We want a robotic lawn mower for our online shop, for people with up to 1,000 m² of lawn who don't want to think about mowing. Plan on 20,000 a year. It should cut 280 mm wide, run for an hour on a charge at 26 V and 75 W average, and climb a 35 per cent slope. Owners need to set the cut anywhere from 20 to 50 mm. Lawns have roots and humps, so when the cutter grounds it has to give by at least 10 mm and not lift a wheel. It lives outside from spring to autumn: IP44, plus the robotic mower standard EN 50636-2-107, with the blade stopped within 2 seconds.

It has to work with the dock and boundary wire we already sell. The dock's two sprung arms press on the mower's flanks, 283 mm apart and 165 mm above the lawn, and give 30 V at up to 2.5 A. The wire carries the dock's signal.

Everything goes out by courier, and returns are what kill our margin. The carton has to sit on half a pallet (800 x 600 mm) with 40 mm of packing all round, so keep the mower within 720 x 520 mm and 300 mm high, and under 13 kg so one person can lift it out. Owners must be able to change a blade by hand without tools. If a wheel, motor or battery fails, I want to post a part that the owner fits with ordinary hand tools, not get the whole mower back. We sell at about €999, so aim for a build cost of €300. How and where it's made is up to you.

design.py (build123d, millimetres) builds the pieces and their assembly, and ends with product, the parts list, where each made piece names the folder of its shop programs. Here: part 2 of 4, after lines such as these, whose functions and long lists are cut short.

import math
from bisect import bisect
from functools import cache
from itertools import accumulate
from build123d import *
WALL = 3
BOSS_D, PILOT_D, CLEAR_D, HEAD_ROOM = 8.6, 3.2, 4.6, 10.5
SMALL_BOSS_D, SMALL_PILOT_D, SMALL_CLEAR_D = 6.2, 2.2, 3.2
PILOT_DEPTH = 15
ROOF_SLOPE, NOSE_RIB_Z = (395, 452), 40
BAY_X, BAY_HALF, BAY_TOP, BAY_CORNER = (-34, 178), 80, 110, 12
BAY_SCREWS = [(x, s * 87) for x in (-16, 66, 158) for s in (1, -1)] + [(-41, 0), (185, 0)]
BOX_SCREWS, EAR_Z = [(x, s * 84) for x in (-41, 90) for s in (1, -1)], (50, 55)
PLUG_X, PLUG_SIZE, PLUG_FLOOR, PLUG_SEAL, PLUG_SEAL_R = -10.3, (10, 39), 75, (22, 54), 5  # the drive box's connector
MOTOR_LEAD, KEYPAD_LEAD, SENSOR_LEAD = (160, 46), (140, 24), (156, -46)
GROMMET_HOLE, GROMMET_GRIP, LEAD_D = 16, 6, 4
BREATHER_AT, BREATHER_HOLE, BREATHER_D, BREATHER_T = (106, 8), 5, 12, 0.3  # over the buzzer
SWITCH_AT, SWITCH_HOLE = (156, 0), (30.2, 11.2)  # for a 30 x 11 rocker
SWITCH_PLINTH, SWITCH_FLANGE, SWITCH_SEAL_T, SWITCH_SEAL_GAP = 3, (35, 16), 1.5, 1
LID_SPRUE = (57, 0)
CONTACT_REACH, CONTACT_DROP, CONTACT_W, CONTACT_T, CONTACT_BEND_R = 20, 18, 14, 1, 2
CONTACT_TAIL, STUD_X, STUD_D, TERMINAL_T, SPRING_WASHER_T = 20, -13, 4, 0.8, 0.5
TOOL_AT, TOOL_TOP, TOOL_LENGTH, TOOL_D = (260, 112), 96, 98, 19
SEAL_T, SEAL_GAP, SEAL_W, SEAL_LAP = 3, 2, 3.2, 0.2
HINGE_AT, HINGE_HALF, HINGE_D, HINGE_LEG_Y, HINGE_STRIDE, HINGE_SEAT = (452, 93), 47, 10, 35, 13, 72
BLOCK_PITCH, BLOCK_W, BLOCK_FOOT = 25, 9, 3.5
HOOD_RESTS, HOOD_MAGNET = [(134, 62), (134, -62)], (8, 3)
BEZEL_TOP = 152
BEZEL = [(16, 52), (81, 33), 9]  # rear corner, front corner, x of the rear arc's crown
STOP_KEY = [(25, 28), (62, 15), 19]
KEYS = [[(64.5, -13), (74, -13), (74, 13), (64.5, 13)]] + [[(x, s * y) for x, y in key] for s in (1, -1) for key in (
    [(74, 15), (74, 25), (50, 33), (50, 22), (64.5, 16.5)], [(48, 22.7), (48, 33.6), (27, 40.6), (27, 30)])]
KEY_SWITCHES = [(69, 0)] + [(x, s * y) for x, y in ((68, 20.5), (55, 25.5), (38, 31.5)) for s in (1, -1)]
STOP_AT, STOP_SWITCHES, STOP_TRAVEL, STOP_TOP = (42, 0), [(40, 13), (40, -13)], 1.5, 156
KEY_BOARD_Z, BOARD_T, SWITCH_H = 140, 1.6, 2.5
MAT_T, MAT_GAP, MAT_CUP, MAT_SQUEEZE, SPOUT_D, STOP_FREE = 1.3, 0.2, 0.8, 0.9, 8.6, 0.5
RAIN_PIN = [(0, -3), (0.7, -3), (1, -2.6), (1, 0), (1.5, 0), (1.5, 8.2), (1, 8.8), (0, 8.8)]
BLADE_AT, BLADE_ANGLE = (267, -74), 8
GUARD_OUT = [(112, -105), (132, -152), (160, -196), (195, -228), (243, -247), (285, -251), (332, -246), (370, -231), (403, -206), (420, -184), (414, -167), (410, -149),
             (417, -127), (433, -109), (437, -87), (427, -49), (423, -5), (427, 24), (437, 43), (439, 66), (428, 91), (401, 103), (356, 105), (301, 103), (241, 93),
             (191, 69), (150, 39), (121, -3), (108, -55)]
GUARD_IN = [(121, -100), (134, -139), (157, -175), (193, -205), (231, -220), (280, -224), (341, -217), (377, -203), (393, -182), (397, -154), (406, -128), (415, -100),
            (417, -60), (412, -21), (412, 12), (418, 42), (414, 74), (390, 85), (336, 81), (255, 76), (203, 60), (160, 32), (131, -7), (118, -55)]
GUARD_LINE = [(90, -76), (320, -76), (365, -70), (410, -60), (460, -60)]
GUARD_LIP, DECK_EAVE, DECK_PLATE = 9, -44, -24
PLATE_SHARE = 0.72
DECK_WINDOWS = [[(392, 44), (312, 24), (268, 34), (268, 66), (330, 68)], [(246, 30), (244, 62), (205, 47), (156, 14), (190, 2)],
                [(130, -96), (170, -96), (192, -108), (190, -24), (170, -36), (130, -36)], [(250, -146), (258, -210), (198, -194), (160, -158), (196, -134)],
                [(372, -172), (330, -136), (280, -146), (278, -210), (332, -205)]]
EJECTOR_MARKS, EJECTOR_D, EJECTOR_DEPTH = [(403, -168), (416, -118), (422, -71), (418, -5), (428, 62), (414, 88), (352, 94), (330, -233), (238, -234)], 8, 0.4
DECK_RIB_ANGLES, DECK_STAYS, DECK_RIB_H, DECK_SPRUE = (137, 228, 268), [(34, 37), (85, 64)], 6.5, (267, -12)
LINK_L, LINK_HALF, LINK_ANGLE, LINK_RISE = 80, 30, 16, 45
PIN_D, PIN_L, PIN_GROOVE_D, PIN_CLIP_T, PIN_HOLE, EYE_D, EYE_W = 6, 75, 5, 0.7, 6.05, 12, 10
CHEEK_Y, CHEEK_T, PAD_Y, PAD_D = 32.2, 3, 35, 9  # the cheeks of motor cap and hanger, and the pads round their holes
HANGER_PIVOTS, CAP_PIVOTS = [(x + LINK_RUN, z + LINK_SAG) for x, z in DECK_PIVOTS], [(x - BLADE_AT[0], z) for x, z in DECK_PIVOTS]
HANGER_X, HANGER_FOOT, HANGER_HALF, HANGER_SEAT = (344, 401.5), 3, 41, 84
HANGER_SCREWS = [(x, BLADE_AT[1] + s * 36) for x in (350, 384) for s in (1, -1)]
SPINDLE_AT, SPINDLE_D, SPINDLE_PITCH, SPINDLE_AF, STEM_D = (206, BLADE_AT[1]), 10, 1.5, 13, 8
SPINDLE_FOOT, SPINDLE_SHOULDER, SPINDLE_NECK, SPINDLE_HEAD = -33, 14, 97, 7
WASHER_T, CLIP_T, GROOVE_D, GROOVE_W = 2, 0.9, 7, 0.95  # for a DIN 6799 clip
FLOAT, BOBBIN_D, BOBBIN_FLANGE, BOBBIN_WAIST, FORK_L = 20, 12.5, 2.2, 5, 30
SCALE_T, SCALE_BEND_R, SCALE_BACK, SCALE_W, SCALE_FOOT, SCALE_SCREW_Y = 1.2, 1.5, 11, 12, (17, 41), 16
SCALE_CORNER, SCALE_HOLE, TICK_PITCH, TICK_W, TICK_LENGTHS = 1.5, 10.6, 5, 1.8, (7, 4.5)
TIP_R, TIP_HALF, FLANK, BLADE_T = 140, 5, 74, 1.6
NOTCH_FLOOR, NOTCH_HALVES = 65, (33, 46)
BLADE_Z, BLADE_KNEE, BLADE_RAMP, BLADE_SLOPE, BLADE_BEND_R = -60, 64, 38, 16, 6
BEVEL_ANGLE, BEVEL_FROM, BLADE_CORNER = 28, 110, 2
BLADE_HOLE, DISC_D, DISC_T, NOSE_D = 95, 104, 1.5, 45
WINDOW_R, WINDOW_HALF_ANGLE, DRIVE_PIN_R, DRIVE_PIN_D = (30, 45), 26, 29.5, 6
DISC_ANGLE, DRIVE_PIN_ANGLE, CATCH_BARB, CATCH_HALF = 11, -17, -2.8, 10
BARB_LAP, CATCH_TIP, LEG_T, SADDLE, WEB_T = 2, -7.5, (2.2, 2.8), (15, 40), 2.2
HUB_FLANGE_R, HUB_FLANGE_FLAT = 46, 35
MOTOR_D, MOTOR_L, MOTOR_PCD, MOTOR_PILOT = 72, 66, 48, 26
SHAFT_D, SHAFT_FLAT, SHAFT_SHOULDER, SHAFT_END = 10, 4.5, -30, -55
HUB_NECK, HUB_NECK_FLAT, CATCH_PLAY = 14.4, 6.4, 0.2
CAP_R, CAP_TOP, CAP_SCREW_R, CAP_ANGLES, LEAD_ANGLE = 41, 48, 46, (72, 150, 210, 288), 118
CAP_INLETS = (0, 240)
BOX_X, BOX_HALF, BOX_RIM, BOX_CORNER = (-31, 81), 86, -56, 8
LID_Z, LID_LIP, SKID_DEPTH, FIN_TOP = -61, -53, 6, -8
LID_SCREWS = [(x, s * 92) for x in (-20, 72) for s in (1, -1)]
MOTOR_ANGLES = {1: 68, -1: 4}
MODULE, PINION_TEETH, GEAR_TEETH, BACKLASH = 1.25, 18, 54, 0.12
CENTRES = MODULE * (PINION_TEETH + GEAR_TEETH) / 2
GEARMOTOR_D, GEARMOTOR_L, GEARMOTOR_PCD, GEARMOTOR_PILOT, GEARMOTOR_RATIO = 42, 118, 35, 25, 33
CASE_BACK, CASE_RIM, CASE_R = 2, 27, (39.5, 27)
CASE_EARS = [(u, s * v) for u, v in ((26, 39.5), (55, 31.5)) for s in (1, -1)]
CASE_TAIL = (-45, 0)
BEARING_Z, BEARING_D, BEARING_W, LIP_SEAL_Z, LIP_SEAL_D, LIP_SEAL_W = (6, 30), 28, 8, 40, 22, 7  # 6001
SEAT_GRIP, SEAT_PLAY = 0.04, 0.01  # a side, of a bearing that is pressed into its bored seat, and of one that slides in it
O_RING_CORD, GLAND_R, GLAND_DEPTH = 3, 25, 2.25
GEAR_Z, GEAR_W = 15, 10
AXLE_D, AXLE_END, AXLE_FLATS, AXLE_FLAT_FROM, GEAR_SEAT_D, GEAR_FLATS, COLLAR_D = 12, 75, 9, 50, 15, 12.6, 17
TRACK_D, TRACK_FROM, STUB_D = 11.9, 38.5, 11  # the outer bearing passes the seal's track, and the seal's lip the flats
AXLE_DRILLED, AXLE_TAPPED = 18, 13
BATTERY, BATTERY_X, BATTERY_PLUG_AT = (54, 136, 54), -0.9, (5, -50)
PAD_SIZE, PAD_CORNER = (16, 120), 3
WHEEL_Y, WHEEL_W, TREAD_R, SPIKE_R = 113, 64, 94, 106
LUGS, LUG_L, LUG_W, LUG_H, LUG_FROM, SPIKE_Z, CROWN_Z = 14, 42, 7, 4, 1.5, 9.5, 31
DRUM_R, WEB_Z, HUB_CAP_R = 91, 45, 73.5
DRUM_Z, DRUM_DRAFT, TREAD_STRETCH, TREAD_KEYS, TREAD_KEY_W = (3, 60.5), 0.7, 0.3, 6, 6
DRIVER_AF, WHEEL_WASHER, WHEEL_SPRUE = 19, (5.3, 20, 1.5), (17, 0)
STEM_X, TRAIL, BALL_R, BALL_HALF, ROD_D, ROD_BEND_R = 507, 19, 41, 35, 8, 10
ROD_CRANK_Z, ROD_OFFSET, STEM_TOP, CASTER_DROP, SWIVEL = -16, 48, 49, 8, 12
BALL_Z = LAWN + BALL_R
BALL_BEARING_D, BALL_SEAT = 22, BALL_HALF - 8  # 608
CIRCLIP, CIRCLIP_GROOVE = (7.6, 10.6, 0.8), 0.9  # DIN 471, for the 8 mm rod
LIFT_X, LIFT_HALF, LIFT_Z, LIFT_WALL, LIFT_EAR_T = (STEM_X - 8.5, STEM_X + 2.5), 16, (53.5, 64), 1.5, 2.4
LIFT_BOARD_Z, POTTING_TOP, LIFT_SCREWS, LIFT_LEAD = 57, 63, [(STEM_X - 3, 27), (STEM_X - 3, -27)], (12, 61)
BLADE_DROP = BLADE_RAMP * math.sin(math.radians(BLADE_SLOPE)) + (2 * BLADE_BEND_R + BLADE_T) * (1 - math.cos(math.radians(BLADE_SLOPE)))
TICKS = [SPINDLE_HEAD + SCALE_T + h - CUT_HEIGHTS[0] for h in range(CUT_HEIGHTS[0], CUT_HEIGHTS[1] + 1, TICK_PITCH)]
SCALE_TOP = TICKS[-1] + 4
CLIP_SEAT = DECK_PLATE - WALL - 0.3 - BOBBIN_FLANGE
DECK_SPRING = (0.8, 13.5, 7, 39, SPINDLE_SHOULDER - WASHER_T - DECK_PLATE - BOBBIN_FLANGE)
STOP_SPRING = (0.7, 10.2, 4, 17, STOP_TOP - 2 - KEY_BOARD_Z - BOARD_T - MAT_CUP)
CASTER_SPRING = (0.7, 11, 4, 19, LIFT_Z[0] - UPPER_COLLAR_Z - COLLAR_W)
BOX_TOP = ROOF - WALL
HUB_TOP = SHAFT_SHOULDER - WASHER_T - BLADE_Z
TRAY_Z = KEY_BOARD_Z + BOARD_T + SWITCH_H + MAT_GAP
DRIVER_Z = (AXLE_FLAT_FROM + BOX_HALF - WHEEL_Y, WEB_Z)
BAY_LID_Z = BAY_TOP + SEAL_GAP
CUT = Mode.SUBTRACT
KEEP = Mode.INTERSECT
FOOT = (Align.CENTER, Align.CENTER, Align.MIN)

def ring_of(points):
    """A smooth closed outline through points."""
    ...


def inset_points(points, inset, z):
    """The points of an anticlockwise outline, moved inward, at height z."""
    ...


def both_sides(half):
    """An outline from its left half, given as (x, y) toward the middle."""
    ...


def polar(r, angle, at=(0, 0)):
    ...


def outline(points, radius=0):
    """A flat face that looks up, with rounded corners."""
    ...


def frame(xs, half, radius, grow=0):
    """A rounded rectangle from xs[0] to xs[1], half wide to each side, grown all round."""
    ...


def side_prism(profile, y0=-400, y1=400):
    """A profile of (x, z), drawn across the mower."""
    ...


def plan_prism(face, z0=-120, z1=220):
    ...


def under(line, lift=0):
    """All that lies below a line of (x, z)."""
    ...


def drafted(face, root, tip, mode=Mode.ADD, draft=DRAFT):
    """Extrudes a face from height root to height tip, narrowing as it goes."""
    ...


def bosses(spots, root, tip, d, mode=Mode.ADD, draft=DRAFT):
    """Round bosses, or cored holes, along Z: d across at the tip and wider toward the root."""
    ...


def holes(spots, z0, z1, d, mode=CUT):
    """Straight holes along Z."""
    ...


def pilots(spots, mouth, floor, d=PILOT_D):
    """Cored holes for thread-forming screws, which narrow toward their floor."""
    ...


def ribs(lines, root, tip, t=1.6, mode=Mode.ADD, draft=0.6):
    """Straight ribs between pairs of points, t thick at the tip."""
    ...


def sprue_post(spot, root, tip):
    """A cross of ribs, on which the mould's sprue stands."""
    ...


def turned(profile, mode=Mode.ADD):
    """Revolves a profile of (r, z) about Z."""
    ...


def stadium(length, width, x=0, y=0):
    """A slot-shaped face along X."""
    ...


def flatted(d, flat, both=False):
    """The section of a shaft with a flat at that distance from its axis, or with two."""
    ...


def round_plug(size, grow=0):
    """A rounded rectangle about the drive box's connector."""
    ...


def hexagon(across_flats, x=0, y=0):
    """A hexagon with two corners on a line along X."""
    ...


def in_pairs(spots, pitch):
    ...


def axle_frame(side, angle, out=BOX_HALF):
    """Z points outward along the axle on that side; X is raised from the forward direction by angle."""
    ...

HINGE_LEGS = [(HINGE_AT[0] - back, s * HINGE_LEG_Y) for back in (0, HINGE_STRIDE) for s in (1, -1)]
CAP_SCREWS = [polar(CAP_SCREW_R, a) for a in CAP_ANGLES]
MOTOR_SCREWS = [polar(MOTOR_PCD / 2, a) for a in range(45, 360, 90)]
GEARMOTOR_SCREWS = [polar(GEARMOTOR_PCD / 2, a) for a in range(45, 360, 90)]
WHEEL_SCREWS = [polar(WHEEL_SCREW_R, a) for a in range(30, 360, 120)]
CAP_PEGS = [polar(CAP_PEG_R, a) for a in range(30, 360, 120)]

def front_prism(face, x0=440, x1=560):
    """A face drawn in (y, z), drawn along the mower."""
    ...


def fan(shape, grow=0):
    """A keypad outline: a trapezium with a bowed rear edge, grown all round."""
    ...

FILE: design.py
def make_key_mat():
    """Five soft, translucent keys over seven switches and three lamps; its rim is squeezed between board and bezel. A tray lies under the stop key, and drains through the board."""
    top, board = BEZEL_TOP - WALL, KEY_BOARD_Z + BOARD_T
    with BuildPart() as mat:
        add(plan_prism(fan(BEZEL, -WALL - 0.4), board, top + MAT_SQUEEZE))
        add([plan_prism(fan(BEZEL, -WALL - 2), board, top - 1.2), plan_prism(fan(BEZEL, -WALL - 1.6), top)], mode=CUT)
        add(plan_prism(fan(STOP_KEY, 2.6), TRAY_Z, top))
        add(plan_prism(fan(STOP_KEY, 1.5), TRAY_Z + MAT_T, top), mode=CUT)
        cup = STOP_SPRING[1] + 0.6
        holes([STOP_AT], board, TRAY_Z, cup + 2, Mode.ADD)
        holes([STOP_AT], KEY_BOARD_Z + 0.3, board, SPOUT_D, Mode.ADD)
        holes([STOP_AT], board + MAT_CUP, top, cup)
        holes([STOP_AT], KEY_BOARD_Z, top, SPOUT_D - 2)
        for key in KEYS:
            with BuildSketch(Plane.XY.offset(top)):
                add(outline(key, 1))
                offset(amount=-0.25)
            extrude(amount=WALL + 0.6, taper=2)
        bosses(KEY_SWITCHES, top - 1.2, TRAY_Z, 3, draft=3)
    return mat.part


def make_stop_key():
    """The red key: a flange holds it under the bezel. Two pins press two switches through the mat, either of which stops the mower, with 0.55 to spare before its post lands on the rear cover."""
    flange, post = BEZEL_TOP - WALL, KEY_BOARD_Z + STOP_TRAVEL
    with BuildPart() as key:
        drafted(fan(STOP_KEY, -0.25), flange, STOP_TOP, draft=0.6)
        fillet(key.faces().sort_by(Axis.Z)[-1].edges(), 1.8)
        add(plan_prism(fan(STOP_KEY, 1.1), flange - 1.5, flange))
        drafted(fan(STOP_KEY, -2.2), flange - 1.5, STOP_TOP - 2, CUT)
        bosses([STOP_AT], STOP_TOP - 2, post, 5.4)
        bosses([STOP_AT], post, STOP_TOP - 2, 2.4, CUT)
        bosses(STOP_SWITCHES, STOP_TOP - 2, TRAY_Z + MAT_T + STOP_FREE, 2.4)
    return key.part


def coil_spring(wire, outside, coils, free, fitted):
    return make_ring(outside - 2 * wire, outside, fitted)


def make_stop_spring():
    return coil_spring(*STOP_SPRING)


def make_rain_pin():
    """Stands on the keypad's board, and looks out through the surround."""
    with BuildPart() as pin:
        turned(RAIN_PIN)
    return pin.part


def seal_channel(xs, half, radius, root, tip):
    """Two lips on a lid, between which its seal lies against a wall's edge."""
    drafted(frame(xs, half, radius, 2.4), root, tip)
    drafted(frame(xs, half, radius, 0.6), tip, root, CUT)
    drafted(frame(xs, half, radius, -3.4), root, tip)
    drafted(frame(xs, half, radius, -5), tip, root, CUT)


def switch_flange(grow=0):
    return frame((-SWITCH_FLANGE[0] / 2, SWITCH_FLANGE[0] / 2), SWITCH_FLANGE[1] / 2, 1, grow)


def make_bay_lid():
    """Shuts the board bay, and carries the hood's two magnets, and the safety switch on a plinth above standing water."""
    top = BAY_LID_Z + WALL
    with BuildPart() as lid:
        add(plan_prism(frame(BAY_X, BAY_HALF, BAY_CORNER, 2.4), BAY_LID_Z, top))
        seal_channel(BAY_X, BAY_HALF, BAY_CORNER, BAY_LID_Z, BAY_LID_Z - 4)
        bosses(BAY_SCREWS, top, BAY_LID_Z - 4, 10)
        bosses(BAY_SCREWS, BAY_LID_Z - 4, top, CLEAR_D, CUT, 0.6)
        bosses([KEYPAD_LEAD, SENSOR_LEAD], BAY_LID_Z, top - GROMMET_GRIP, GROMMET_HOLE + 5)
        bosses([KEYPAD_LEAD, SENSOR_LEAD], top - GROMMET_GRIP, top, GROMMET_HOLE, CUT, 0.6)
        bosses([BREATHER_AT], BAY_LID_Z, top, BREATHER_HOLE, CUT, 0.6)
        drafted(Pos(*SWITCH_AT) * switch_flange(2.5), top, top + SWITCH_PLINTH, draft=10)
        drafted(Pos(*SWITCH_AT) * frame((-SWITCH_HOLE[0] / 2, SWITCH_HOLE[0] / 2), SWITCH_HOLE[1] / 2, 0, 1.7), BAY_LID_Z, top + SWITCH_PLINTH + SWITCH_SEAL_GAP - WALL, CUT, 10)
        with Locations((*SWITCH_AT, top + SWITCH_PLINTH)):
            Box(*SWITCH_HOLE, 2 * WALL, mode=CUT)
        sprue_post(LID_SPRUE, top, top + SWITCH_PLINTH)
        bosses(HOOD_RESTS, BAY_LID_Z, BAY_LID_Z - 2.2, HOOD_MAGNET[0] + 4)
        holes(HOOD_RESTS, top - HOOD_MAGNET[1] - 0.1, top, HOOD_MAGNET[0] + 0.2)
    return lid.part


def flat_seal(xs, half, radius):
    """A foam ring, which a wall's edge squeezes against its lid by a third."""
    with BuildPart() as seal:
        with BuildSketch():
            add(frame(xs, half, radius, SEAL_LAP))
            add(frame(xs, half, radius, SEAL_LAP - SEAL_W), mode=CUT)
        extrude(amount=SEAL_T)
    return seal.part


def make_bay_seal():
    return flat_seal(BAY_X, BAY_HALF, BAY_CORNER)


def make_switch_seal():
    """A foam frame under the safety switch's flange, which its barbs keep squeezed by a third."""
    with BuildPart() as seal:
        with BuildSketch():
            add(switch_flange())
            Rectangle(*SWITCH_HOLE, mode=CUT)
        extrude(amount=SWITCH_SEAL_T)
    return seal.part


def make_plug_seal():
    """A foam ring round the drive box's connector, squeezed by a third between box and chassis."""
    with BuildPart() as seal:
        with BuildSketch():
            add(round_plug(PLUG_SEAL))
            add(round_plug(PLUG_SEAL, -SEAL_W), mode=CUT)
        extrude(amount=SEAL_T)
    return seal.part


def make_hood_hinge():
    """A bar with two trunnions, on which the hood turns; it stands on two cheeks with two screws each."""
    legs = [(x - HINGE_AT[0], y) for x, y in HINGE_LEGS]
    foot, shoulder, flute = HINGE_SEAT - HINGE_AT[1], HINGE_HALF - BLOCK_W / 2 - 0.3, HINGE_HALF + BLOCK_W / 2 - 2.4
    with BuildPart() as hinge:
        bosses(legs, 0, foot, BOSS_D - 0.6, draft=0.6)
        ribs([((0, 3 - HINGE_LEG_Y), (0, HINGE_LEG_Y - 3))], 0, foot + 6, 2.4)
        ribs([((-3, y), (3 - HINGE_STRIDE, y)) for y in (HINGE_LEG_Y, -HINGE_LEG_Y)], 0, foot, 2.8)
        with Locations(Rot(90, 0, 0)):
            Cylinder(HINGE_D / 2, 2 * HINGE_HALF + BLOCK_W)
            with Locations((0, 0, shoulder - 1.25), (0, 0, 1.25 - shoulder)):
                Cylinder(HINGE_D / 2 + 2, 2.5)
        ribs([((0, -flute), (0, flute))], HINGE_D / 2 + 2.5, -1.6, 2.5, CUT, 1)  # lets the bar cool evenly
        pilots(legs, foot, -3.6)
    return hinge.part


def make_hinge_block():
    """Closes over a trunnion of the hood's hinge."""
    play = HINGE_D / 2 + 0.15
    with BuildPart() as block:
        add(plan_prism(stadium(BLOCK_PITCH + BLOCK_W, BLOCK_W), 0, BLOCK_FOOT))
        for r, draft, mode in ((play + 2.6, 0.2, Mode.ADD), (play, 0.1, CUT)):
            with BuildSketch(Plane.XZ):
                with BuildLine():
                    ThreePointArc((r, play), (0, play + r), (-r, play))
                    Polyline((-r, play), (-r - draft, 0), (r + draft, 0), (r, play))
                make_face()
            extrude(amount=BLOCK_W / 2, both=True, mode=mode)
        # the flanks lean in above the foot
        for s in (1, -1):
            add(front_prism(outline([(s * BLOCK_W / 2, BLOCK_FOOT), (s * 6, BLOCK_FOOT), (s * 6, 14), (s * (BLOCK_W / 2 - 0.2), 14)]), -10, 10), mode=CUT)
        holes(in_pairs([(0, 0)], BLOCK_PITCH), 0, BLOCK_FOOT, CLEAR_D)
    return block.part


def make_charging_contact():
    """A stainless strip over the chassis' flank, which the dock's arm touches. One screw holds it; its lead has a stud of its own, so that no plastic bears the contact's pressure."""
    with BuildPart() as contact:
        with BuildSketch(Plane.XZ) as section:
            Polygon((-CONTACT_TAIL, 0), (CONTACT_REACH, 0), (CONTACT_REACH, -CONTACT_DROP), (CONTACT_REACH + CONTACT_T, -CONTACT_DROP), (CONTACT_REACH + CONTACT_T, CONTACT_T), (-CONTACT_TAIL, CONTACT_T), align=None)
            for x, z, r in ((CONTACT_REACH, 0, CONTACT_BEND_R), (CONTACT_REACH + CONTACT_T, CONTACT_T, CONTACT_BEND_R + CONTACT_T)):
                fillet(section.vertices().sort_by_distance((x, z, 0))[0], r)
        extrude(amount=CONTACT_W / 2, both=True)
        holes([(0, 0)], 0, CONTACT_T, CLEAR_D)
        holes([(STUD_X, 0)], 0, CONTACT_T, STUD_D)
    return contact.part


def tool_d(z):
    """The height tool's diameter at that height: it tapers, and so wedges in its sleeve."""
    return TOOL_D + 2 * (z - TOOL_TOP + TOOL_LENGTH) * math.tan(math.radians(0.5))


def make_height_tool():
    """The red socket key for the height spindle, kept under the hood."""
    with BuildPart() as tool:
        bosses([(0, 0)], 0, -TOOL_LENGTH, TOOL_D, draft=0.5)
        ribs([((-28, 0), (28, 0))], 0, -12, 3.4, draft=1)
        bosses([(0, 0)], 0, 15 - TOOL_LENGTH, 13.4, CUT, 0.7)
        with BuildSketch(Plane.XY.offset(-TOOL_LENGTH)):
            RegularPolygon(SPINDLE_AF / 2 + 0.25, 6, major_radius=False)
        extrude(amount=12, taper=0.5, mode=CUT)
    return tool.part


# ---------------------------------------------------------------- deck, links and blade

def deck_bowl(wall=0):
    """The deck's inner wall and its roof, which rises to the motor plate."""
    eave = inset_points(GUARD_IN, wall - WALL + 0.6, DECK_EAVE - wall / 2)
    middle = Vector(*BLADE_AT, eave[0].Z)
    plate = [middle + (p - middle) * PLATE_SHARE + Vector(0, 0, DECK_PLATE - wall - p.Z) for p in eave]
    return Solid.make_loft([ring_of(inset_points(GUARD_IN, wall - WALL - 0.3, -85)), ring_of(eave), ring_of(plate)], ruled=True)


def guard_rim(wall=0):
    """The guard rim's outline, which widens upward."""
    return Solid.make_loft([ring_of(inset_points(GUARD_OUT, wall + flare, z)) for flare, z in ((0.6, -86), (-0.6, -40))], ruled=True)


def make_deck():
    """An open frame: the wavy guard rim, five arms and the plate on which the blade motor stands."""
    on_axis = lambda spots: [(BLADE_AT[0] + x, BLADE_AT[1] + y) for x, y in spots]
    with BuildPart() as channel:
        add(guard_rim(2.6))
        add(under(GUARD_LINE, WALL), mode=CUT)
    with BuildPart() as marks:
        holes(EJECTOR_MARKS, -80, -50, EJECTOR_D, Mode.ADD)
        add(under(GUARD_LINE, EJECTOR_DEPTH), mode=KEEP)
    with BuildPart() as deck:
        add(guard_rim())
        add(under(GUARD_LINE, GUARD_LIP), mode=KEEP)
        add(channel.part, mode=CUT)
        add(deck_bowl())
        add([under(GUARD_LINE), deck_bowl(WALL)], mode=CUT)
        add([marks.part, *(plan_prism(outline(window, 6)) for window in DECK_WINDOWS)], mode=CUT)
        # ribs from the motor out along the arms, and the post that the sprue feeds
        stays = [on_axis([(x, s * y) for x, y in DECK_STAYS]) for s in (1, -1)]
        ribs([(polar(CAP_R + 3, a, BLADE_AT), polar(100, a, BLADE_AT)) for a in DECK_RIB_ANGLES] + stays, DECK_PLATE - 1, DECK_PLATE + DECK_RIB_H, 2)
        sprue_post(DECK_SPRUE, DECK_PLATE - 1, DECK_PLATE + DECK_RIB_H)
        holes([BLADE_AT], DECK_PLATE - WALL, DECK_PLATE, MOTOR_PILOT + 0.2)
        holes(on_axis(MOTOR_SCREWS + CAP_SCREWS), DECK_PLATE - WALL, DECK_PLATE, CLEAR_D)
        # a fork for the bobbin, open to the rear window: the deck swings fore and aft a little as it rises and falls
        add(plan_prism(stadium(FORK_L + BOBBIN_D + 5, BOBBIN_D + 0.5, SPINDLE_AT[0] + (4 - FORK_L) / 2, SPINDLE_AT[1]), DECK_PLATE - 5, DECK_PLATE), mode=CUT)
    return deck.part


def make_deck_bobbin():
    """Sits in the deck's fork and slides on the spindle's stem, so that the deck can float."""
    r, bore, foot, top = BOBBIN_D / 2, STEM_D / 2 + 0.12, -WALL - 0.3, SPINDLE_SHOULDER - WASHER_T - FLOAT - DECK_PLATE
    with BuildPart() as bobbin:
        turned([(bore + 0.1, foot - BOBBIN_FLANGE), (9, foot - BOBBIN_FLANGE), (9, foot), (r, foot), (r, 0), (12, 0), (12, BOBBIN_FLANGE), (r - 0.5, BOBBIN_FLANGE), (r - 0.7, top),
                (bore + 0.1, top), (bore, BOBBIN_WAIST)])
    return bobbin.part


def across(pivots, y0, y1, d, mode=Mode.ADD):
    """Cylinders along Y through points of (x, z)."""
    with Locations(*[Pos(x, (y0 + y1) / 2, z) * Rot(90, 0, 0) for x, z in pivots]):
        Cylinder(d / 2, abs(y1 - y0), mode=mode)


def pin_holes(pivots):
    """Holes for the links' pins through two cheeks, each with a pad for the pin's head or clip."""
    for s in (1, -1):
        across(pivots, s * CHEEK_Y, s * PAD_Y, PAD_D)
    across(pivots, -PAD_Y, PAD_Y, PIN_HOLE, CUT)


def make_deck_link():
    """One of the two parallel arms from which the deck hangs: a ribbed plate with two eyes at each end."""
    ends, side, clear = [(0, 0), (-LINK_L, 0)], LINK_HALF - EYE_W / 2, EYE_D / 2 + 2
    xs = (clear - LINK_L, -clear)
    with BuildPart() as link:
        with Locations((-LINK_L / 2, 0, 0)):
            Box(xs[1] - xs[0], 2 * side, 2.6)
        for s in (1, -1):
            ribs([((-2, y), (2 - LINK_L, y)) for y in (side, -side)] + [((x, -side), (x, side)) for x in xs], 0, s * 4.5, 2.6, draft=1)
            ribs([((xs[0], y), (xs[1], -y)) for y in (side, -side)], 0, s * 4, 1.8, draft=1)
            across(ends, s * (LINK_HALF - EYE_W), s * LINK_HALF, EYE_D)
        across(ends, -LINK_HALF, LINK_HALF, PIN_D + 0.2, CUT)
    return link.part


def hanger_top():
    """The hanger's top, as (x, z): it follows the chassis' roof down toward the nose."""
    knee = ROOF_SLOPE[0] - 2
    return [(HANGER_X[0] - 60, BOX_TOP), (knee, BOX_TOP), (knee + 50, BOX_TOP - 47)]


def make_link_hanger():
    """Two cheeks and a front wall, in which both links turn; its four bosses find their way into the chassis' posts."""
    (x0, x1), screws = HANGER_X, [(x, y - BLADE_AT[1]) for x, y in HANGER_SCREWS]
    heel = HANGER_PIVOTS[0][0] - 8
    with BuildPart() as hanger:
        ribs([((x0 + 1, y), (x1 + 0.5, y)) for y in (CHEEK_Y, -CHEEK_Y)], BOX_TOP, HANGER_FOOT, CHEEK_T, draft=0.5)
        ribs([((x1, -CHEEK_Y), (x1, CHEEK_Y))], BOX_TOP, HANGER_FOOT, 2.4, draft=0.5)
        add(under(hanger_top()), mode=KEEP)
        add(under([(x0 - 5, BOX_TOP - 5), (heel, HANGER_FOOT), (heel + 1, HANGER_FOOT - 1.5)]), mode=CUT)
        for s in (1, -1):
            drafted(Pos(0, s * (HANGER_HALF + CHEEK_Y - 1) / 2) * frame((x0 - 1, screws[-1][0] + 7), (HANGER_HALF - CHEEK_Y + 1) / 2, 3), BOX_TOP, BOX_TOP - WALL)
        bosses(screws, BOX_TOP, HANGER_SEAT - 0.2, BOSS_D - 0.6)
        pilots(screws, HANGER_SEAT - 0.2, BOX_TOP - 0.5)
        pin_holes(HANGER_PIVOTS)
    return hanger.part


def make_height_spindle():
    """M10 x 1.5; the deck's bobbin hangs on a clip at the foot of its stem."""
    r, groove = STEM_D / 2, CLIP_SEAT - GROOVE_W
    with BuildPart() as spindle:
        turned([(0, SPINDLE_FOOT), (r - 0.5, SPINDLE_FOOT), (r, SPINDLE_FOOT + 0.5), (r, groove), (GROOVE_D / 2, groove), (GROOVE_D / 2, CLIP_SEAT), (r, CLIP_SEAT),
                (r, SPINDLE_SHOULDER), (SPINDLE_D / 2, SPINDLE_SHOULDER), (SPINDLE_D / 2, SPINDLE_NECK), (0, SPINDLE_NECK)])
        with BuildSketch(Plane.XY.offset(SPINDLE_NECK)):
            RegularPolygon(SPINDLE_AF / 2, 6, major_radius=False)
        extrude(amount=SPINDLE_HEAD)
    return spindle.part


def make_height_scale():
    """Shuts the spindle's nut in its pocket and is the head's lower stop; the head's top is read against its ticks, 5 mm of cut each."""
    (length, width), back, top = SCALE_FOOT, -SCALE_BACK - SCALE_T, SCALE_TOP
    with BuildPart() as scale:
        with BuildSketch(Plane.XZ) as section:
            Polygon((0, 0), (0, SCALE_T), (-SCALE_BACK, SCALE_T), (-SCALE_BACK, top), (back, top), (back, 0), align=None)
            for x, z, r in ((-SCALE_BACK, SCALE_T, SCALE_BEND_R), (back, 0, SCALE_BEND_R + SCALE_T)):
                fillet(section.vertices().sort_by_distance((x, z, 0))[0], r)
        extrude(amount=SCALE_W / 2, both=True)
        with BuildSketch():
            RectangleRounded(length, width, SCALE_CORNER)
        extrude(amount=SCALE_T)
        holes([(0, 0)], 0, SCALE_T, SCALE_HOLE)
        holes([(0, SCALE_SCREW_Y), (0, -SCALE_SCREW_Y)], 0, SCALE_T, SMALL_CLEAR_D)
        with BuildSketch(Plane.YZ.offset(back)):
            for k, z in enumerate(TICKS, 1):
                with Locations((0, z)):
                    SlotOverall(TICK_LENGTHS[k % 2], TICK_W)
        extrude(amount=SCALE_T, mode=CUT)
    return scale.part


def make_deck_spring():
    """Keeps the deck from rattling with 1.3 to 6.3 N, so that it floats before the nose lifts."""
    return coil_spring(*DECK_SPRING)


def cap_inlets():
    with BuildPart() as inlets:
        ribs([(polar(CAP_R - 10, a), polar(CAP_R + 3, a)) for a in CAP_INLETS], DECK_PLATE, DECK_PLATE + 10, 26, draft=3)
    return inlets.part


def make_motor_cap():
    """Keeps clippings off the blade motor and carries the links on two cheeks; cooling air enters at its foot and leaves at its top, under the chassis' dome."""
    x, z = CAP_PIVOTS[1]
    with BuildPart() as cap:
        bosses([(0, 0)], DECK_PLATE, CAP_TOP, 2 * CAP_R - 2)
        fillet(cap.edges().sort_by(Axis.Z)[-1], 6)
        ribs([((CAP_R / 2, y), (x + EYE_D / 2 + 1, y)) for y in (CHEEK_Y, -CHEEK_Y)], DECK_PLATE, z + EYE_D / 2, CHEEK_T, draft=0.5)
        pin_holes(CAP_PIVOTS)
        bosses(CAP_SCREWS, DECK_PLATE, DECK_PLATE + PILOT_DEPTH + 2, BOSS_D)
        ribs([(polar(CAP_R - 2, a), polar(CAP_SCREW_R - 2, a)) for a in CAP_ANGLES], DECK_PLATE, DECK_PLATE + PILOT_DEPTH, 3)
        ribs([(polar(CAP_R - 3, LEAD_ANGLE), polar(CAP_R + 4, LEAD_ANGLE))], DECK_PLATE, DECK_PLATE + 16, 19, draft=2)
        with BuildPart(mode=CUT) as room:
            bosses([(0, 0)], DECK_PLATE, CAP_TOP - 2.5, 2 * CAP_R - 7)
            fillet(room.edges().sort_by(Axis.Z)[-1], 3.5)
        ribs([(polar(CAP_R - 8, LEAD_ANGLE), polar(CAP_R + 8, LEAD_ANGLE))], DECK_PLATE, DECK_PLATE + 13.5, 14, CUT, 2)
        add(cap_inlets(), mode=CUT)
        holes([polar(24, a) for a in range(0, 360, 45)], CAP_TOP - 2.5, CAP_TOP, 11)
        pilots(CAP_SCREWS, DECK_PLATE, DECK_PLATE + PILOT_DEPTH)
    return cap.part


def blade_arm():
    """The left edge of the arm on +X: tip, shoulder, and the corner of the notch in its flank."""
    floor, flank = NOTCH_HALVES
    in_arm = lambda out, along: (out / 2 + along * math.sqrt(0.75), out * math.sqrt(0.75) - along / 2)
    return [(math.sqrt(TIP_R**2 - TIP_HALF**2), TIP_HALF), in_arm(FLANK, flank), in_arm(NOTCH_FLOOR, floor)]


def blade_outline(half):
    """The three-pointed outline, from one edge of an arm."""
    arm = [(x, -y) for x, y in half[::-1]] + half
    return [polar(math.hypot(x, y), a + math.degrees(math.atan2(y, x))) for a in (0, 120, 240) for x, y in arm]


def blade_edges():
    """The six cutting edges, each with the metal on its left."""
    tip, shoulder = [Vector(*p) for p in blade_arm()[:2]]
    way = (tip - shoulder).normalized()
    a, b = shoulder + way * ((BEVEL_FROM - shoulder.X) / way.X), tip + way * 3
    pair = [(b, a), (Vector(a.X, -a.Y), Vector(b.X, -b.Y))]
    return [[p.rotate(Axis.Z, turn) for p in edge] for turn in (0, 120, 240) for edge in pair]


def make_blade():
    """Each arm is cranked down by two bends, and its tip is ground on both edges."""
    r = BLADE_BEND_R + BLADE_T / 2
    with BuildPart(mode=Mode.PRIVATE) as arm:
        with BuildSketch(Plane.XZ):
            with BuildLine() as middle:
                flat = Line((0, BLADE_T / 2), (BLADE_KNEE, BLADE_T / 2))
                knee = JernArc(flat @ 1, flat % 1, r, -BLADE_SLOPE)
                ramp = PolarLine(knee @ 1, BLADE_RAMP, -BLADE_SLOPE)
                ankle = JernArc(ramp @ 1, ramp % 1, r, BLADE_SLOPE)
                PolarLine(ankle @ 1, 50, 0)
            trace(middle.line, BLADE_T)
        extrude(amount=120, both=True)
        add(plan_prism(outline([(0, 0), polar(200, -60), (200, 0), polar(200, 60)])), mode=KEEP)
    with BuildPart() as blade:
        with PolarLocations(0, 3):
            add(arm.part)
        add(plan_prism(outline(blade_outline(blade_arm()), BLADE_CORNER)), mode=KEEP)
        holes([(0, 0)], 0, BLADE_T, BLADE_HOLE)
        for a, b in blade_edges():
            with BuildSketch(Plane(a - Vector(0, 0, BLADE_DROP), x_dir=Vector(0, 0, 1).cross(b - a), z_dir=b - a)):
                Polygon((0, 0), polar(5, BEVEL_ANGLE), (-1, 3), (-1, 0), align=None)
            extrude(amount=(b - a).length, mode=CUT)
    return blade.part


def catch_window():
    with BuildSketch() as window:
        Circle(WINDOW_R[1])
        Circle(WINDOW_R[0], mode=CUT)
        Polygon((0, 0), polar(80, 90 - WINDOW_HALF_ANGLE), polar(80, 90 + WINDOW_HALF_ANGLE), align=None, mode=KEEP)
        fillet(window.vertices(), 1.5)
    return window.face()

def make_blade_disc():
    """The blade's centre: it sits on the hub's nose and pins, and the catch hooks into its windows."""
    with BuildPart() as disc:
        with BuildSketch():
            Circle(DISC_D / 2)
            Circle(NOSE_D / 2 + 0.15, mode=CUT)
            with PolarLocations(DRIVE_PIN_R, 2, DRIVE_PIN_ANGLE):
                Circle(DRIVE_PIN_D / 2 + 0.15, mode=CUT)
            with PolarLocations(0, 2):
                add(catch_window(), mode=CUT)
        extrude(amount=DISC_T)
    return disc.part


def hub_neck(play=0):
    return Rot(0, 0, 90) * flatted(HUB_NECK + 2 * play, HUB_NECK_FLAT + play, both=True)


def make_hub_casting():
    """The blade hub before its bore is broached. Z = 0 is the face on which the blade's disc sits; its neck reaches through the catch, so that the screw clamps only metal."""
    step, seat, r = HUB_TOP - WALL - 2 * CATCH_PLAY, SHAFT_END - 0.5 - BLADE_Z, NOSE_D / 2
    with BuildPart() as hub:
        turned([(0, step), (8.3, step), (8.8, seat + 3), (11.5, seat + 3), (12.3, -3), (r - 3.3, -3), (r - 2.7, WALL), (HUB_FLANGE_R - 0.1, WALL), (HUB_FLANGE_R, 0), (r, 0),
                (r - 0.2, -5), (r - 1.2, -6), (9.6, -6), (8.8, seat), (0, seat)])
        for s in (1, -1):  # flats clear the catch's legs
            add(front_prism(outline([(s * HUB_FLANGE_FLAT, 0), (s * (HUB_FLANGE_FLAT - 0.1), WALL), (s * 60, WALL), (s * 60, 0)]), -60, 60), mode=CUT)
        drafted(hub_neck(), step, HUB_TOP, draft=1.5)
        turned([(0, HUB_TOP), (4.3, HUB_TOP), (3.6, seat), (0, seat)], CUT)
        with PolarLocations(DRIVE_PIN_R, 2, DRIVE_PIN_ANGLE):
            Cone(DRIVE_PIN_D / 2 - 0.15, DRIVE_PIN_D / 2, 3, align=(Align.CENTER, Align.CENTER, Align.MAX))
    return hub.part


def make_blade_hub():
    with BuildPart() as hub:
        add(make_hub_casting())
        add(plan_prism(flatted(SHAFT_D + 0.04, SHAFT_FLAT + 0.02), 0, 40), mode=CUT)
    return hub.part


def saddle_channel():
    """The room between the two webs of the blade catch."""
    inside = [(SADDLE[0] - WEB_T, WALL), (SADDLE[0] - WEB_T - 0.3, HUB_TOP - CATCH_PLAY - WALL)]
    return side_prism(inside + [(-x, z) for x, z in inside[::-1]])


def make_blade_catch():
    """A saddle that stands on the hub's flange, with two sprung hooks under the blade's disc. Only the legs bend: spinning presses them home, and squeezing frees the blade."""
    r, top, hook = WINDOW_R[1] - 0.1, HUB_TOP - CATCH_PLAY, -DISC_T - CATCH_PLAY
    barb, (half, reach) = WINDOW_R[1] + BARB_LAP, SADDLE
    with BuildPart() as catch:
        turned([(0, top), (r - 0.3, top), (r, hook), (barb, hook), (barb, CATCH_BARB), (r - 0.5, CATCH_TIP), (r - LEG_T[0] + 0.1, CATCH_TIP), (r - 0.3 - LEG_T[1], top - WALL), (0, top - WALL)])
        flank = [(CATCH_HALF - 0.1, -9), (CATCH_HALF, CATCH_BARB), (CATCH_HALF - 0.5, 40)]
        add(side_prism(flank + [(-x, z) for x, z in flank[::-1]]), mode=KEEP)
        with BuildPart():
            drafted(frame((-half, half), reach, 1), WALL, top, draft=0.5)
            add(saddle_channel(), mode=CUT)
        add(plan_prism(hub_neck(0.1)), mode=CUT)
    return catch.part


# ---------------------------------------------------------------- drive box and wheels

def box_room():
    with BuildPart() as room:
        drafted(frame(BOX_X, BOX_HALF, BOX_CORNER, -2.7), BOX_RIM, BOX_TOP - WALL, draft=0.5)
        fillet(room.faces().sort_by(Axis.Z)[-1].edges(), 3.5)
    return room.part


def make_drive_box():
    """Holds the battery and both gearmotors; it is open below, and a gear unit stands on each side wall."""
    with BuildPart() as box:
        (x0, x1), lean = BOX_X, (BOX_TOP - BOX_RIM) * math.tan(math.radians(0.5))
        add(side_prism([(x0, BOX_RIM), (x1, BOX_RIM), (x1 - lean, BOX_TOP), (x0 + lean, BOX_TOP)], -BOX_HALF, BOX_HALF))
        fillet([e for e in box.edges() if e.center().Z > BOX_RIM + 1], BOX_CORNER)
        for side, angle in MOTOR_ANGLES.items():
            with Locations(axle_frame(side, angle)):
                bosses(CASE_EARS, -6, CASE_RIM - WALL, BOSS_D - 0.6)
                pilots(CASE_EARS, CASE_RIM - WALL, -1)
                # a pad under the gear case, with the gland of the motor's O-ring
                bosses([(CENTRES, 0)], -4.5, CASE_BACK, 2 * GLAND_R + 3.6)
                bosses([(CENTRES, 0)], CASE_BACK, CASE_BACK - GLAND_DEPTH, 2 * GLAND_R, CUT)
                bosses([(CENTRES, 0)], 0, -5, GEARMOTOR_D + 0.4, CUT, 1)
        for x, y in LID_SCREWS:
            with BuildSketch(Plane((x, math.copysign(BOX_HALF - 2, y), LID_LIP + 7), x_dir=(1, 0, 0), z_dir=(0, y, 0))):
                Rectangle(BOSS_D + 0.4, 14)
            extrude(amount=abs(y) - BOX_HALF + 2 + BOSS_D / 2, taper=0.5)
        pilots(LID_SCREWS, LID_LIP - 0.5, LID_LIP + 12.3)
        ribs([((x - 2.3, y), (x + 2.3, y)) for x, y in [(x, math.copysign(BOX_HALF + 1.3, y)) for x, y in LID_SCREWS]], LID_LIP - 0.5, LID_LIP + 11.5, 2.1, CUT)
        for x, y in BOX_SCREWS:  # slotted ears, whose screws are reached from below
            out = math.copysign(1, x)
            with BuildPart():
                with BuildSketch(Plane((x - 5 * out, math.copysign(BOX_HALF - BOX_CORNER, y), sum(EAR_Z) / 2), x_dir=(1, 0, 0), z_dir=(0, y, 0))):
                    Rectangle(22, EAR_Z[1] - EAR_Z[0] + 0.06)
                extrude(amount=abs(y) - BOX_HALF + BOX_CORNER + 5, taper=0.5)
                add(plan_prism(Pos(x, y + math.copysign(5, y)) * Rot(0, 0, 90) * stadium(10 + CLEAR_D, CLEAR_D)), mode=CUT)
        add(box_room(), mode=CUT)
        # ribs that hold the battery down, and the connector's hole
        ribs([((x0 + 3, y), (-10, y)) for y in (-54, 54)], BOX_TOP - WALL + 0.5, LID_Z + WALL + BATTERY[2] + SEAL_GAP, 1.8, draft=0.5)
        add(plan_prism(round_plug(PLUG_SIZE, 0.2), BOX_TOP - WALL, BOX_TOP), mode=CUT)
    return box.part


def make_drive_lid():
    """The drive box's floor, with a skid under the battery, a grip bar and two wheel scrapers."""
    floor, (x0, x1) = LID_Z + WALL, BOX_X
    skid = lambda inset: outline(both_sides([(x0 + 4 + inset, 78 - inset), (-14 - inset, 78 - inset), (-14 - inset / 2, 62 - inset), (30 - inset, 44 - inset)]), 5 - inset)
    with BuildPart() as lid:
        add(plan_prism(frame(BOX_X, BOX_HALF, BOX_CORNER, 2.4), LID_Z, floor))
        seal_channel(BOX_X, BOX_HALF, BOX_CORNER, floor, LID_LIP)
        bosses(LID_SCREWS, LID_Z, LID_LIP, 10)
        holes(LID_SCREWS, LID_Z, LID_LIP, CLEAR_D)
        drafted(skid(0), LID_Z, LID_Z - SKID_DEPTH, draft=20)
        drafted(skid(2), floor, floor - SKID_DEPTH, CUT, 20)
        ribs([((x1 - 4, -44), (x1 - 4, 44))], LID_Z, LID_Z - 3, 3.6, draft=8)
        ribs([((x + 3.5, y + math.copysign(1.2, y)), (x + 24, y + math.copysign(1.2, y))) for x, y in LID_SCREWS if x > 0], LID_Z, LID_LIP - 0.5, 4)
        ribs([((x1 + 4, y + math.copysign(1.2, y)), (x + 23, y + math.copysign(1.2, y))) for x, y in LID_SCREWS if x > 0], LID_LIP - 1, FIN_TOP, 2.2)
        # a rib that keeps the front edge on its seal, and the battery's pocket
        ribs([((x1 - 9, 8 - BOX_HALF), (x1 - 9, BOX_HALF - 8))], floor, floor + 15, 1.8)
        front, half = BATTERY_X + BATTERY[0] / 2 + 1.4, BATTERY[1] / 2 + 1.4
        ribs([((front, s * 48), (front, s * half)) for s in (1, -1)] + [((-12, s * half), (front, s * half)) for s in (1, -1)], floor, floor + 18, 1.8)
    return lid.part


def make_box_seal():
    return flat_seal(BOX_X, BOX_HALF, BOX_CORNER)


def make_battery_pad():
    """Foam between the battery and the ribs that hold it down."""
    with BuildPart() as pad:
        with BuildSketch():
            RectangleRounded(*PAD_SIZE, PAD_CORNER)
        extrude(amount=SEAL_T)
    return pad.part


def case_outline(grow=0):
    """The gear case's outline, round the wheel gear and the pinion."""
    big, small = (r + grow for r in CASE_R)
    a = math.degrees(math.acos((big - small) / CENTRES))
    with BuildSketch() as sketch:
        with BuildLine():
            ThreePointArc(polar(big, a), (-big, 0), polar(big, -a))
            ThreePointArc(polar(small, a, (CENTRES, 0)), (CENTRES + small, 0), polar(small, -a, (CENTRES, 0)))
            for s in (1, -1):
                Line(polar(big, s * a), polar(small, s * a, (CENTRES, 0)))
        make_face()
    return sketch.face()


def case_flange():
    """Outline with screw ears that gear case and gear cover share."""
    with BuildSketch() as flange:
        add(case_outline(2))
        with Locations(*CASE_EARS, CASE_TAIL):
            Circle(5.5)
        fillet(flange.vertices().filter_by(lambda v: min(math.dist((v.X, v.Y), p) for p in CASE_EARS + [CASE_TAIL]) < 5.6 and case_outline(2.1).is_inside(v)), 2)
    return flange.face()


def make_gear_case():
    """Carries the gearmotor and the axle's inner bearing, which slides in its seat on a wave washer."""
    floor, motor, r = CASE_BACK + WALL, [(CENTRES, 0)], BEARING_D / 2 + SEAT_PLAY
    with BuildPart() as case:
        drafted(case_outline(), CASE_RIM - WALL, CASE_BACK)
        add(plan_prism(case_flange(), CASE_RIM - WALL, CASE_RIM))
        bosses([CASE_TAIL], CASE_RIM - WALL, CASE_RIM - PILOT_DEPTH, BOSS_D - 0.6)
        drafted(case_outline(-2.8), CASE_RIM, floor, CUT)
        bosses([(0, 0)], floor, BEARING_Z[0] + BEARING_W, BEARING_D + 6)
        turned([(0, floor), (r, floor), (r, BEARING_Z[0] + BEARING_W - 0.6), (r + 0.6, BEARING_Z[0] + BEARING_W), (0, BEARING_Z[0] + BEARING_W)], CUT)
        bosses([(-18, 14), (-18, -14)], CASE_BACK, 0, 4)
        holes(motor, CASE_BACK, floor, GEARMOTOR_PILOT + 0.1)
        holes([(CENTRES + u, v) for u, v in GEARMOTOR_SCREWS], CASE_BACK, floor, CLEAR_D)
        holes(CASE_EARS, CASE_RIM - WALL, CASE_RIM, CLEAR_D)
        pilots([CASE_TAIL], CASE_RIM, CASE_RIM - PILOT_DEPTH)
    return case.part


def make_gear_cover():
    """Its nose holds the axle's outer bearing and the lip seal; a lip centres it in the case, on a bead of sealant."""
    z0, z1, end = BEARING_Z[1], BEARING_Z[1] + BEARING_W, LIP_SEAL_Z + LIP_SEAL_W
    r, seal = BEARING_D / 2 + SEAT_PLAY, LIP_SEAL_D / 2
    with BuildPart() as cover:
        add(plan_prism(case_flange(), CASE_RIM, CASE_RIM + WALL))
        drafted(case_outline(-2.9), CASE_RIM, CASE_RIM - 1.5, draft=10)
        drafted(case_outline(-4.6), CASE_RIM - 1.5, CASE_RIM, CUT, 10)
        turned([(0, z0), (r + 3.2, z0), (r + 3, z1 + 1), (seal + 3.2, LIP_SEAL_Z + 1.5), (seal + 3, end), (0, end)])
        ribs([(polar(r + 2, a), polar(32, a)) for a in range(0, 360, 60)], z0, z0 + 3.5, 2)
        turned([(0, CASE_RIM), (r + 0.8, CASE_RIM), (r, z0), (r, z1), (9.6, z1), (9.6, LIP_SEAL_Z), (seal, LIP_SEAL_Z), (seal, end - 0.6), (seal + 0.5, end), (0, end)], CUT)
        holes(CASE_EARS + [CASE_TAIL], CASE_RIM, CASE_RIM + WALL, CLEAR_D)
    return cover.part


def spur(teeth):
    """The outline of a 20 degree involute gear, with a tooth on +X."""
    pitch = MODULE * teeth / 2
    base, root, tip = pitch * math.cos(math.radians(20)), pitch - 1.25 * MODULE, pitch + MODULE
    involute = lambda r: math.tan(a := math.acos(min(base / r, 1))) - a
    half = lambda r: math.degrees((math.pi * MODULE - BACKLASH) / 4 / pitch + involute(pitch) - involute(r))
    radii = [root + (tip - root) * k / 5 for k in range(6)]
    edges = []
    for k in range(teeth):
        a, onward = 360 * k / teeth, 360 * (k + 1) / teeth
        edges += [Edge.make_spline([polar(r, a - half(r)) for r in radii]), Edge.make_three_point_arc(polar(tip, a - half(tip)), polar(tip, a), polar(tip, a + half(tip))),
                  Edge.make_spline([polar(r, a + half(r)) for r in radii[::-1]]),
                  Edge.make_three_point_arc(polar(root, a + half(root)), polar(root - 0.1, (a + onward) / 2), polar(root, onward - half(root)))]
    return Face(Wire(edges))


def gear_bore():
    return flatted(GEAR_SEAT_D + 0.06, GEAR_FLATS / 2 + 0.03, both=True)


def pinion_bore():
    return flatted(8.05, 3.03)


def make_wheel_gear():
    """54 teeth, module 1.25, on two flats of the axle."""
    with BuildPart() as gear:
        extrude(spur(GEAR_TEETH), GEAR_W, dir=(0, 0, 1))
        bosses([(0, 0)], 0, BEARING_Z[0] + BEARING_W - GEAR_Z, 19, draft=10)
        turned([(12, GEAR_W), (12.4, GEAR_W - 2.4), (27, GEAR_W - 2.4), (27.4, GEAR_W)], CUT)
        add(plan_prism(gear_bore(), -2, GEAR_W), mode=CUT)
    return gear.part


def make_pinion():
    """18 teeth, bonded on the gearmotor's 8 mm D shaft with retaining compound."""
    with BuildPart() as pinion:
        extrude(spur(PINION_TEETH), GEAR_W + 1, dir=(0, 0, 1))
        add(plan_prism(pinion_bore(), 0, GEAR_W + 1), mode=CUT)
    return pinion.part


def axle_profile():
    """(r, z) along the axle, from its inner end."""
    r, seat, collar, gear = AXLE_D / 2, GEAR_SEAT_D / 2, COLLAR_D / 2, BEARING_Z[0] + BEARING_W
    track, stub = TRACK_D / 2, STUB_D / 2
    return [(r - 0.6, BEARING_Z[0]), (r, BEARING_Z[0] + 0.6), (r, gear), (seat - 0.5, gear), (seat, gear + 0.5), (seat, GEAR_Z + GEAR_W), (collar, GEAR_Z + GEAR_W),
            (collar, BEARING_Z[1]), (r, BEARING_Z[1]), (r, TRACK_FROM - 0.3), (track, TRACK_FROM), (track, AXLE_FLAT_FROM - 1.5), (stub, AXLE_FLAT_FROM), (stub, AXLE_END - 0.5), (stub - 0.5, AXLE_END)]


def make_axle():
    """Runs in two 6001 bearings; flats drive gear and wheel, and its end is tapped M5."""
    with BuildPart() as axle:
        turned([(0, BEARING_Z[0]), *axle_profile(), (0, AXLE_END)])
        for flats, z0, z1 in ((AXLE_FLATS, AXLE_FLAT_FROM, AXLE_END), (GEAR_FLATS, BEARING_Z[0] + BEARING_W, GEAR_Z + GEAR_W)):
            with Locations(*[(0, s * (flats / 2 + 2), z0) for s in (1, -1)]):
                Box(20, 4, z1 - z0, align=FOOT, mode=CUT)
        tip, tapped = AXLE_END - AXLE_DRILLED, AXLE_END - AXLE_TAPPED
        turned([(0, tip), (2.1, tip + 1.26), (2.1, tapped), (2.5, tapped), (2.5, AXLE_END - 0.5), (3, AXLE_END), (0, AXLE_END)], CUT)
    return axle.part


def driver_bore():
    return flatted(STUB_D + 0.06, AXLE_FLATS / 2 + 0.03, both=True)


def make_wheel_driver():
    """A steel hexagon in the wheel's hub, which takes the torque from the axle's flats."""
    with BuildPart() as driver:
        with BuildSketch():
            add(hexagon(DRIVER_AF))
            add(driver_bore(), mode=CUT)
        extrude(amount=DRIVER_Z[1] - DRIVER_Z[0])
    return driver.part


def drum_r(z):
    """The radius of the wheel centre's drum."""
    return DRUM_R - (z - DRUM_Z[0]) * math.tan(math.radians(DRUM_DRAFT))


def tread_keys(foot, grow=0, mode=Mode.ADD):
    """The tread's keys, or the notches in the drum that take them."""
    ribs([(polar(DRUM_R - 5, a), polar(DRUM_R + 1, a)) for a in range(0, 360, 360 // TREAD_KEYS)], WHEEL_W - WALL + 0.5, foot, TREAD_KEY_W + grow, mode, 2)


def make_wheel_centre():
    """The grey dish: a hub for the driver, a labyrinth round the gear cover's nose, six ribs, and a notched drum under the whole tread."""
    face, mouth, (z0, z1) = WEB_Z + WALL, DRIVER_Z[0], DRUM_Z
    with BuildPart() as centre:
        turned([(0, face), (drum_r(face) - 2.6, face), (drum_r(z1) - 2.2, z1), (drum_r(z1) - 0.6, z1), (drum_r(z1 - 1), z1 - 1), (DRUM_R, z0), (DRUM_R - 2.2, z0), (drum_r(WEB_Z) - 2.4, WEB_Z),
                (63.6, WEB_Z), (63.2, 30), (61.2, 30), (60.8, WEB_Z), (23.4, WEB_Z), (22.8, 10), (20.8, 10), (20.2, WEB_Z), (13.6, WEB_Z), (13.2, mouth), (0, mouth)])
        ribs([(polar(22, a), polar(DRUM_R - 2, a)) for a in range(0, 360, 60)], WEB_Z, 10, 1.8)
        ribs([(polar(12, a), polar(21.5, a)) for a in range(0, 360, 60)], WEB_Z, mouth + 1, 1.8)
        sprue_post(WHEEL_SPRUE, face, z1)
        tread_keys(face + 1, 0.2, CUT)
        add(plan_prism(hexagon(DRIVER_AF - 0.08), mouth, WEB_Z), mode=CUT)
        drafted(hexagon(DRIVER_AF + 1), mouth, mouth + 1, CUT, 35)
        holes([(0, 0)], WEB_Z, face, STUB_D + 0.3)
        holes(WHEEL_SCREWS, WEB_Z, face, CLEAR_D)
        holes(CAP_PEGS, WEB_Z, face, 4.3)
    return centre.part


def lug_crest():
    """(r, z) of a lug's top, which is highest at its spike."""
    r = TREAD_R + LUG_H
    return [(r - 0.1, 0), (r, SPIKE_Z), (r - 0.4, LUG_FROM + LUG_L + 2)]


def lug_places():
    """The lugs of the inner row, and those of the outer, which are turned over about the crown."""
    over = Pos(0, 0, 2 * CROWN_Z) * Rot(180, 0, 180 / LUGS)
    return [[Rot(0, 0, 360 * k / LUGS) * row for k in range(LUGS)] for row in (Pos(), over)]


def make_tread():
    """A crowned tyre with two staggered rows of lugs, each with a spike at its outer end. It is stretched over the drum, and six keys drive it."""
    face, half, crest = WHEEL_W - WALL, LUG_W / 2 + 0.5, lug_crest()
    with BuildPart(mode=Mode.PRIVATE) as lug:
        with BuildSketch(Plane.YZ.offset(TREAD_R - 1)) as base:
            flank = [(half - 0.3, LUG_FROM), (half, CROWN_Z), (half - 0.15, LUG_FROM + LUG_L)]
            Polygon(*flank, *[(-y, z) for y, z in flank[::-1]], align=None)
            fillet(base.vertices().filter_by(lambda v: v.Y != CROWN_Z), 2)
        extrude(amount=LUG_H + 1.5, taper=10)
        add(side_prism(crest + [(0, crest[-1][1]), (0, 0)]), mode=KEEP)
        with Locations(Pos(TREAD_R + LUG_H - 0.4, 0, SPIKE_Z) * Rot(0, 90, 0)):
            Cone(2.7, 1.4, SPIKE_R - TREAD_R - LUG_H + 0.4, align=FOOT)
    with BuildPart() as tread:
        turned([(drum_r(0) - TREAD_STRETCH, 0), (TREAD_R - 1, 0), (TREAD_R - 0.3, 1), (TREAD_R, CROWN_Z), (TREAD_R - 0.3, face), (TREAD_R - 2, WHEEL_W), (HUB_CAP_R + 0.7, WHEEL_W),
                (HUB_CAP_R + 0.15, WHEEL_W - 0.8), (HUB_CAP_R + 0.15, face), (drum_r(face) - TREAD_STRETCH, face)])
        tread_keys(WEB_Z + WALL + 1.5)
        add([place * lug.part for row in lug_places() for place in row])
        for a in range(0, 360, 120):  # three curved dents in the outer face
            with BuildSketch(Plane.XY.offset(WHEEL_W)):
                Circle(86)
                Circle(80, mode=CUT)
                Polygon((0, 0), polar(120, a - 11), polar(120, a + 11), align=None, mode=KEEP)
            extrude(amount=-1.2, mode=CUT)
        bosses(WHEEL_SCREWS, face, WEB_Z + WALL, BOSS_D)
        pilots(WHEEL_SCREWS, WEB_Z + WALL, face - 0.5)
    return tread.part


def make_hub_cap():
    """The yellow cap: its bead snaps behind the tread's face, and three pegs stand in the wheel centre."""
    r, top, face = HUB_CAP_R, WHEEL_W + 0.4, WHEEL_W - WALL
    with BuildPart() as cap:
        turned([(0, top), (r - 1.2, top), (r - 0.1, top - 1.2), (r, face - 0.05), (r + 0.65, face - 0.05), (r + 0.65, face - 0.6), (r - 0.4, face - 4), (r - 1.4, face - 4), (r - 1.9, top - 2.2), (0, top - 2.2)])
        with BuildSketch(Plane.XY.offset(top)) as relief:
            Circle(52)
            with PolarLocations(58, 3):
                Trapezoid(22, 18, 80, rotation=-90)
            fillet(relief.vertices(), 2)
            Circle(22, mode=CUT)
            Circle(20)
        extrude(amount=0.7)
        bosses(CAP_PEGS, top - 2.2, WEB_Z + WALL, 6.5)
        bosses(CAP_PEGS, WEB_Z + WALL, WEB_Z - 1.5, 4)
        bosses(CAP_PEGS, WEB_Z - 1.5, top - 3, 1.8, CUT, 0.5)
    return cap.part


# ---------------------------------------------------------------- caster

def make_caster_half():
    """Half of the ball, with a seat for a 608 bearing and four square pockets; four ribs reach into its twin and centre it."""
    r = BALL_BEARING_D / 2 - SEAT_GRIP
    with BuildPart() as half:
        with BuildSketch(Plane.XZ):
            Circle(BALL_R)
            Rectangle(BALL_R + 1, BALL_HALF, align=Align.MIN, mode=KEEP)
            Circle(BALL_R - WALL, mode=CUT)
            Polygon((8, BALL_HALF - 10.5), (14, BALL_HALF - 10.5), (14.2, BALL_HALF - WALL), (22, BALL_HALF - WALL), (20, BALL_HALF), (11.5, BALL_HALF), (r, BALL_HALF - 0.6),
                    (r, BALL_SEAT), (8, BALL_SEAT), align=None)
        revolve(axis=Axis.Z)
        spokes = lambda r: [(polar(BALL_R - 9, a), polar(r, a)) for a in range(15, 360, 90)]
        with BuildPart(mode=Mode.PRIVATE) as guides:
            ribs(spokes(BALL_R), 26, 0, 1.6)
            Sphere(BALL_R - 1, mode=KEEP)
        add(guides.part)
        ribs(spokes(BALL_R - WALL - 0.25), 0, -3, 1.5, draft=0.9)
        with BuildSketch(Plane.XY.offset(BALL_HALF)):
            with PolarLocations(22, 4, start_angle=45):
                Rectangle(7, 8)
        extrude(amount=-9, mode=CUT)
    return half.part


def rod_path():
    """The corners of the caster rod's centre line, from the top of its stem."""
    return [(0, 0, STEM_TOP), (0, 0, ROD_CRANK_Z), (0, -ROD_OFFSET, ROD_CRANK_Z), (-TRAIL, -ROD_OFFSET, BALL_Z), (-TRAIL, BALL_HALF + 3, BALL_Z)]


def make_caster_rod():
    """Stem, crank and axle in one rod, bent and then quenched and tempered; a circlip in its groove holds the ball."""
    with BuildPart() as rod:
        with BuildLine() as path:
            FilletPolyline(*rod_path(), radius=ROD_BEND_R)
        with BuildSketch(Plane.XY.offset(STEM_TOP)):
            Circle(ROD_D / 2)
        sweep(path=path.line)
        chamfer([e for f in rod.faces().filter_by(GeomType.PLANE) for e in f.edges()], 0.5)
        add(Pos(-TRAIL, 0, BALL_Z) * axle_frame(1, 0, BALL_HALF - 1) * make_ring(CIRCLIP[0], ROD_D + 2, CIRCLIP_GROOVE), mode=CUT)
    return rod.part


def make_caster_spring():
    """Pushes the stem down with 6 to 2 N, so that dirt in its bushes can't hide a lift."""
    return coil_spring(*CASTER_SPRING)


def lift_room():
    """The inside of the lift sensor's housing: the board lies on a ledge, with its parts under it."""
    with BuildPart() as room:
        drafted(frame(LIFT_X, LIFT_HALF, 0.5, 0.4), LIFT_Z[1], LIFT_BOARD_Z, draft=1.5)
        drafted(frame(LIFT_X, LIFT_HALF - 1.7, 0.5, 0.2), LIFT_BOARD_Z, LIFT_Z[0] + LIFT_WALL, draft=1.5)
    return room.part
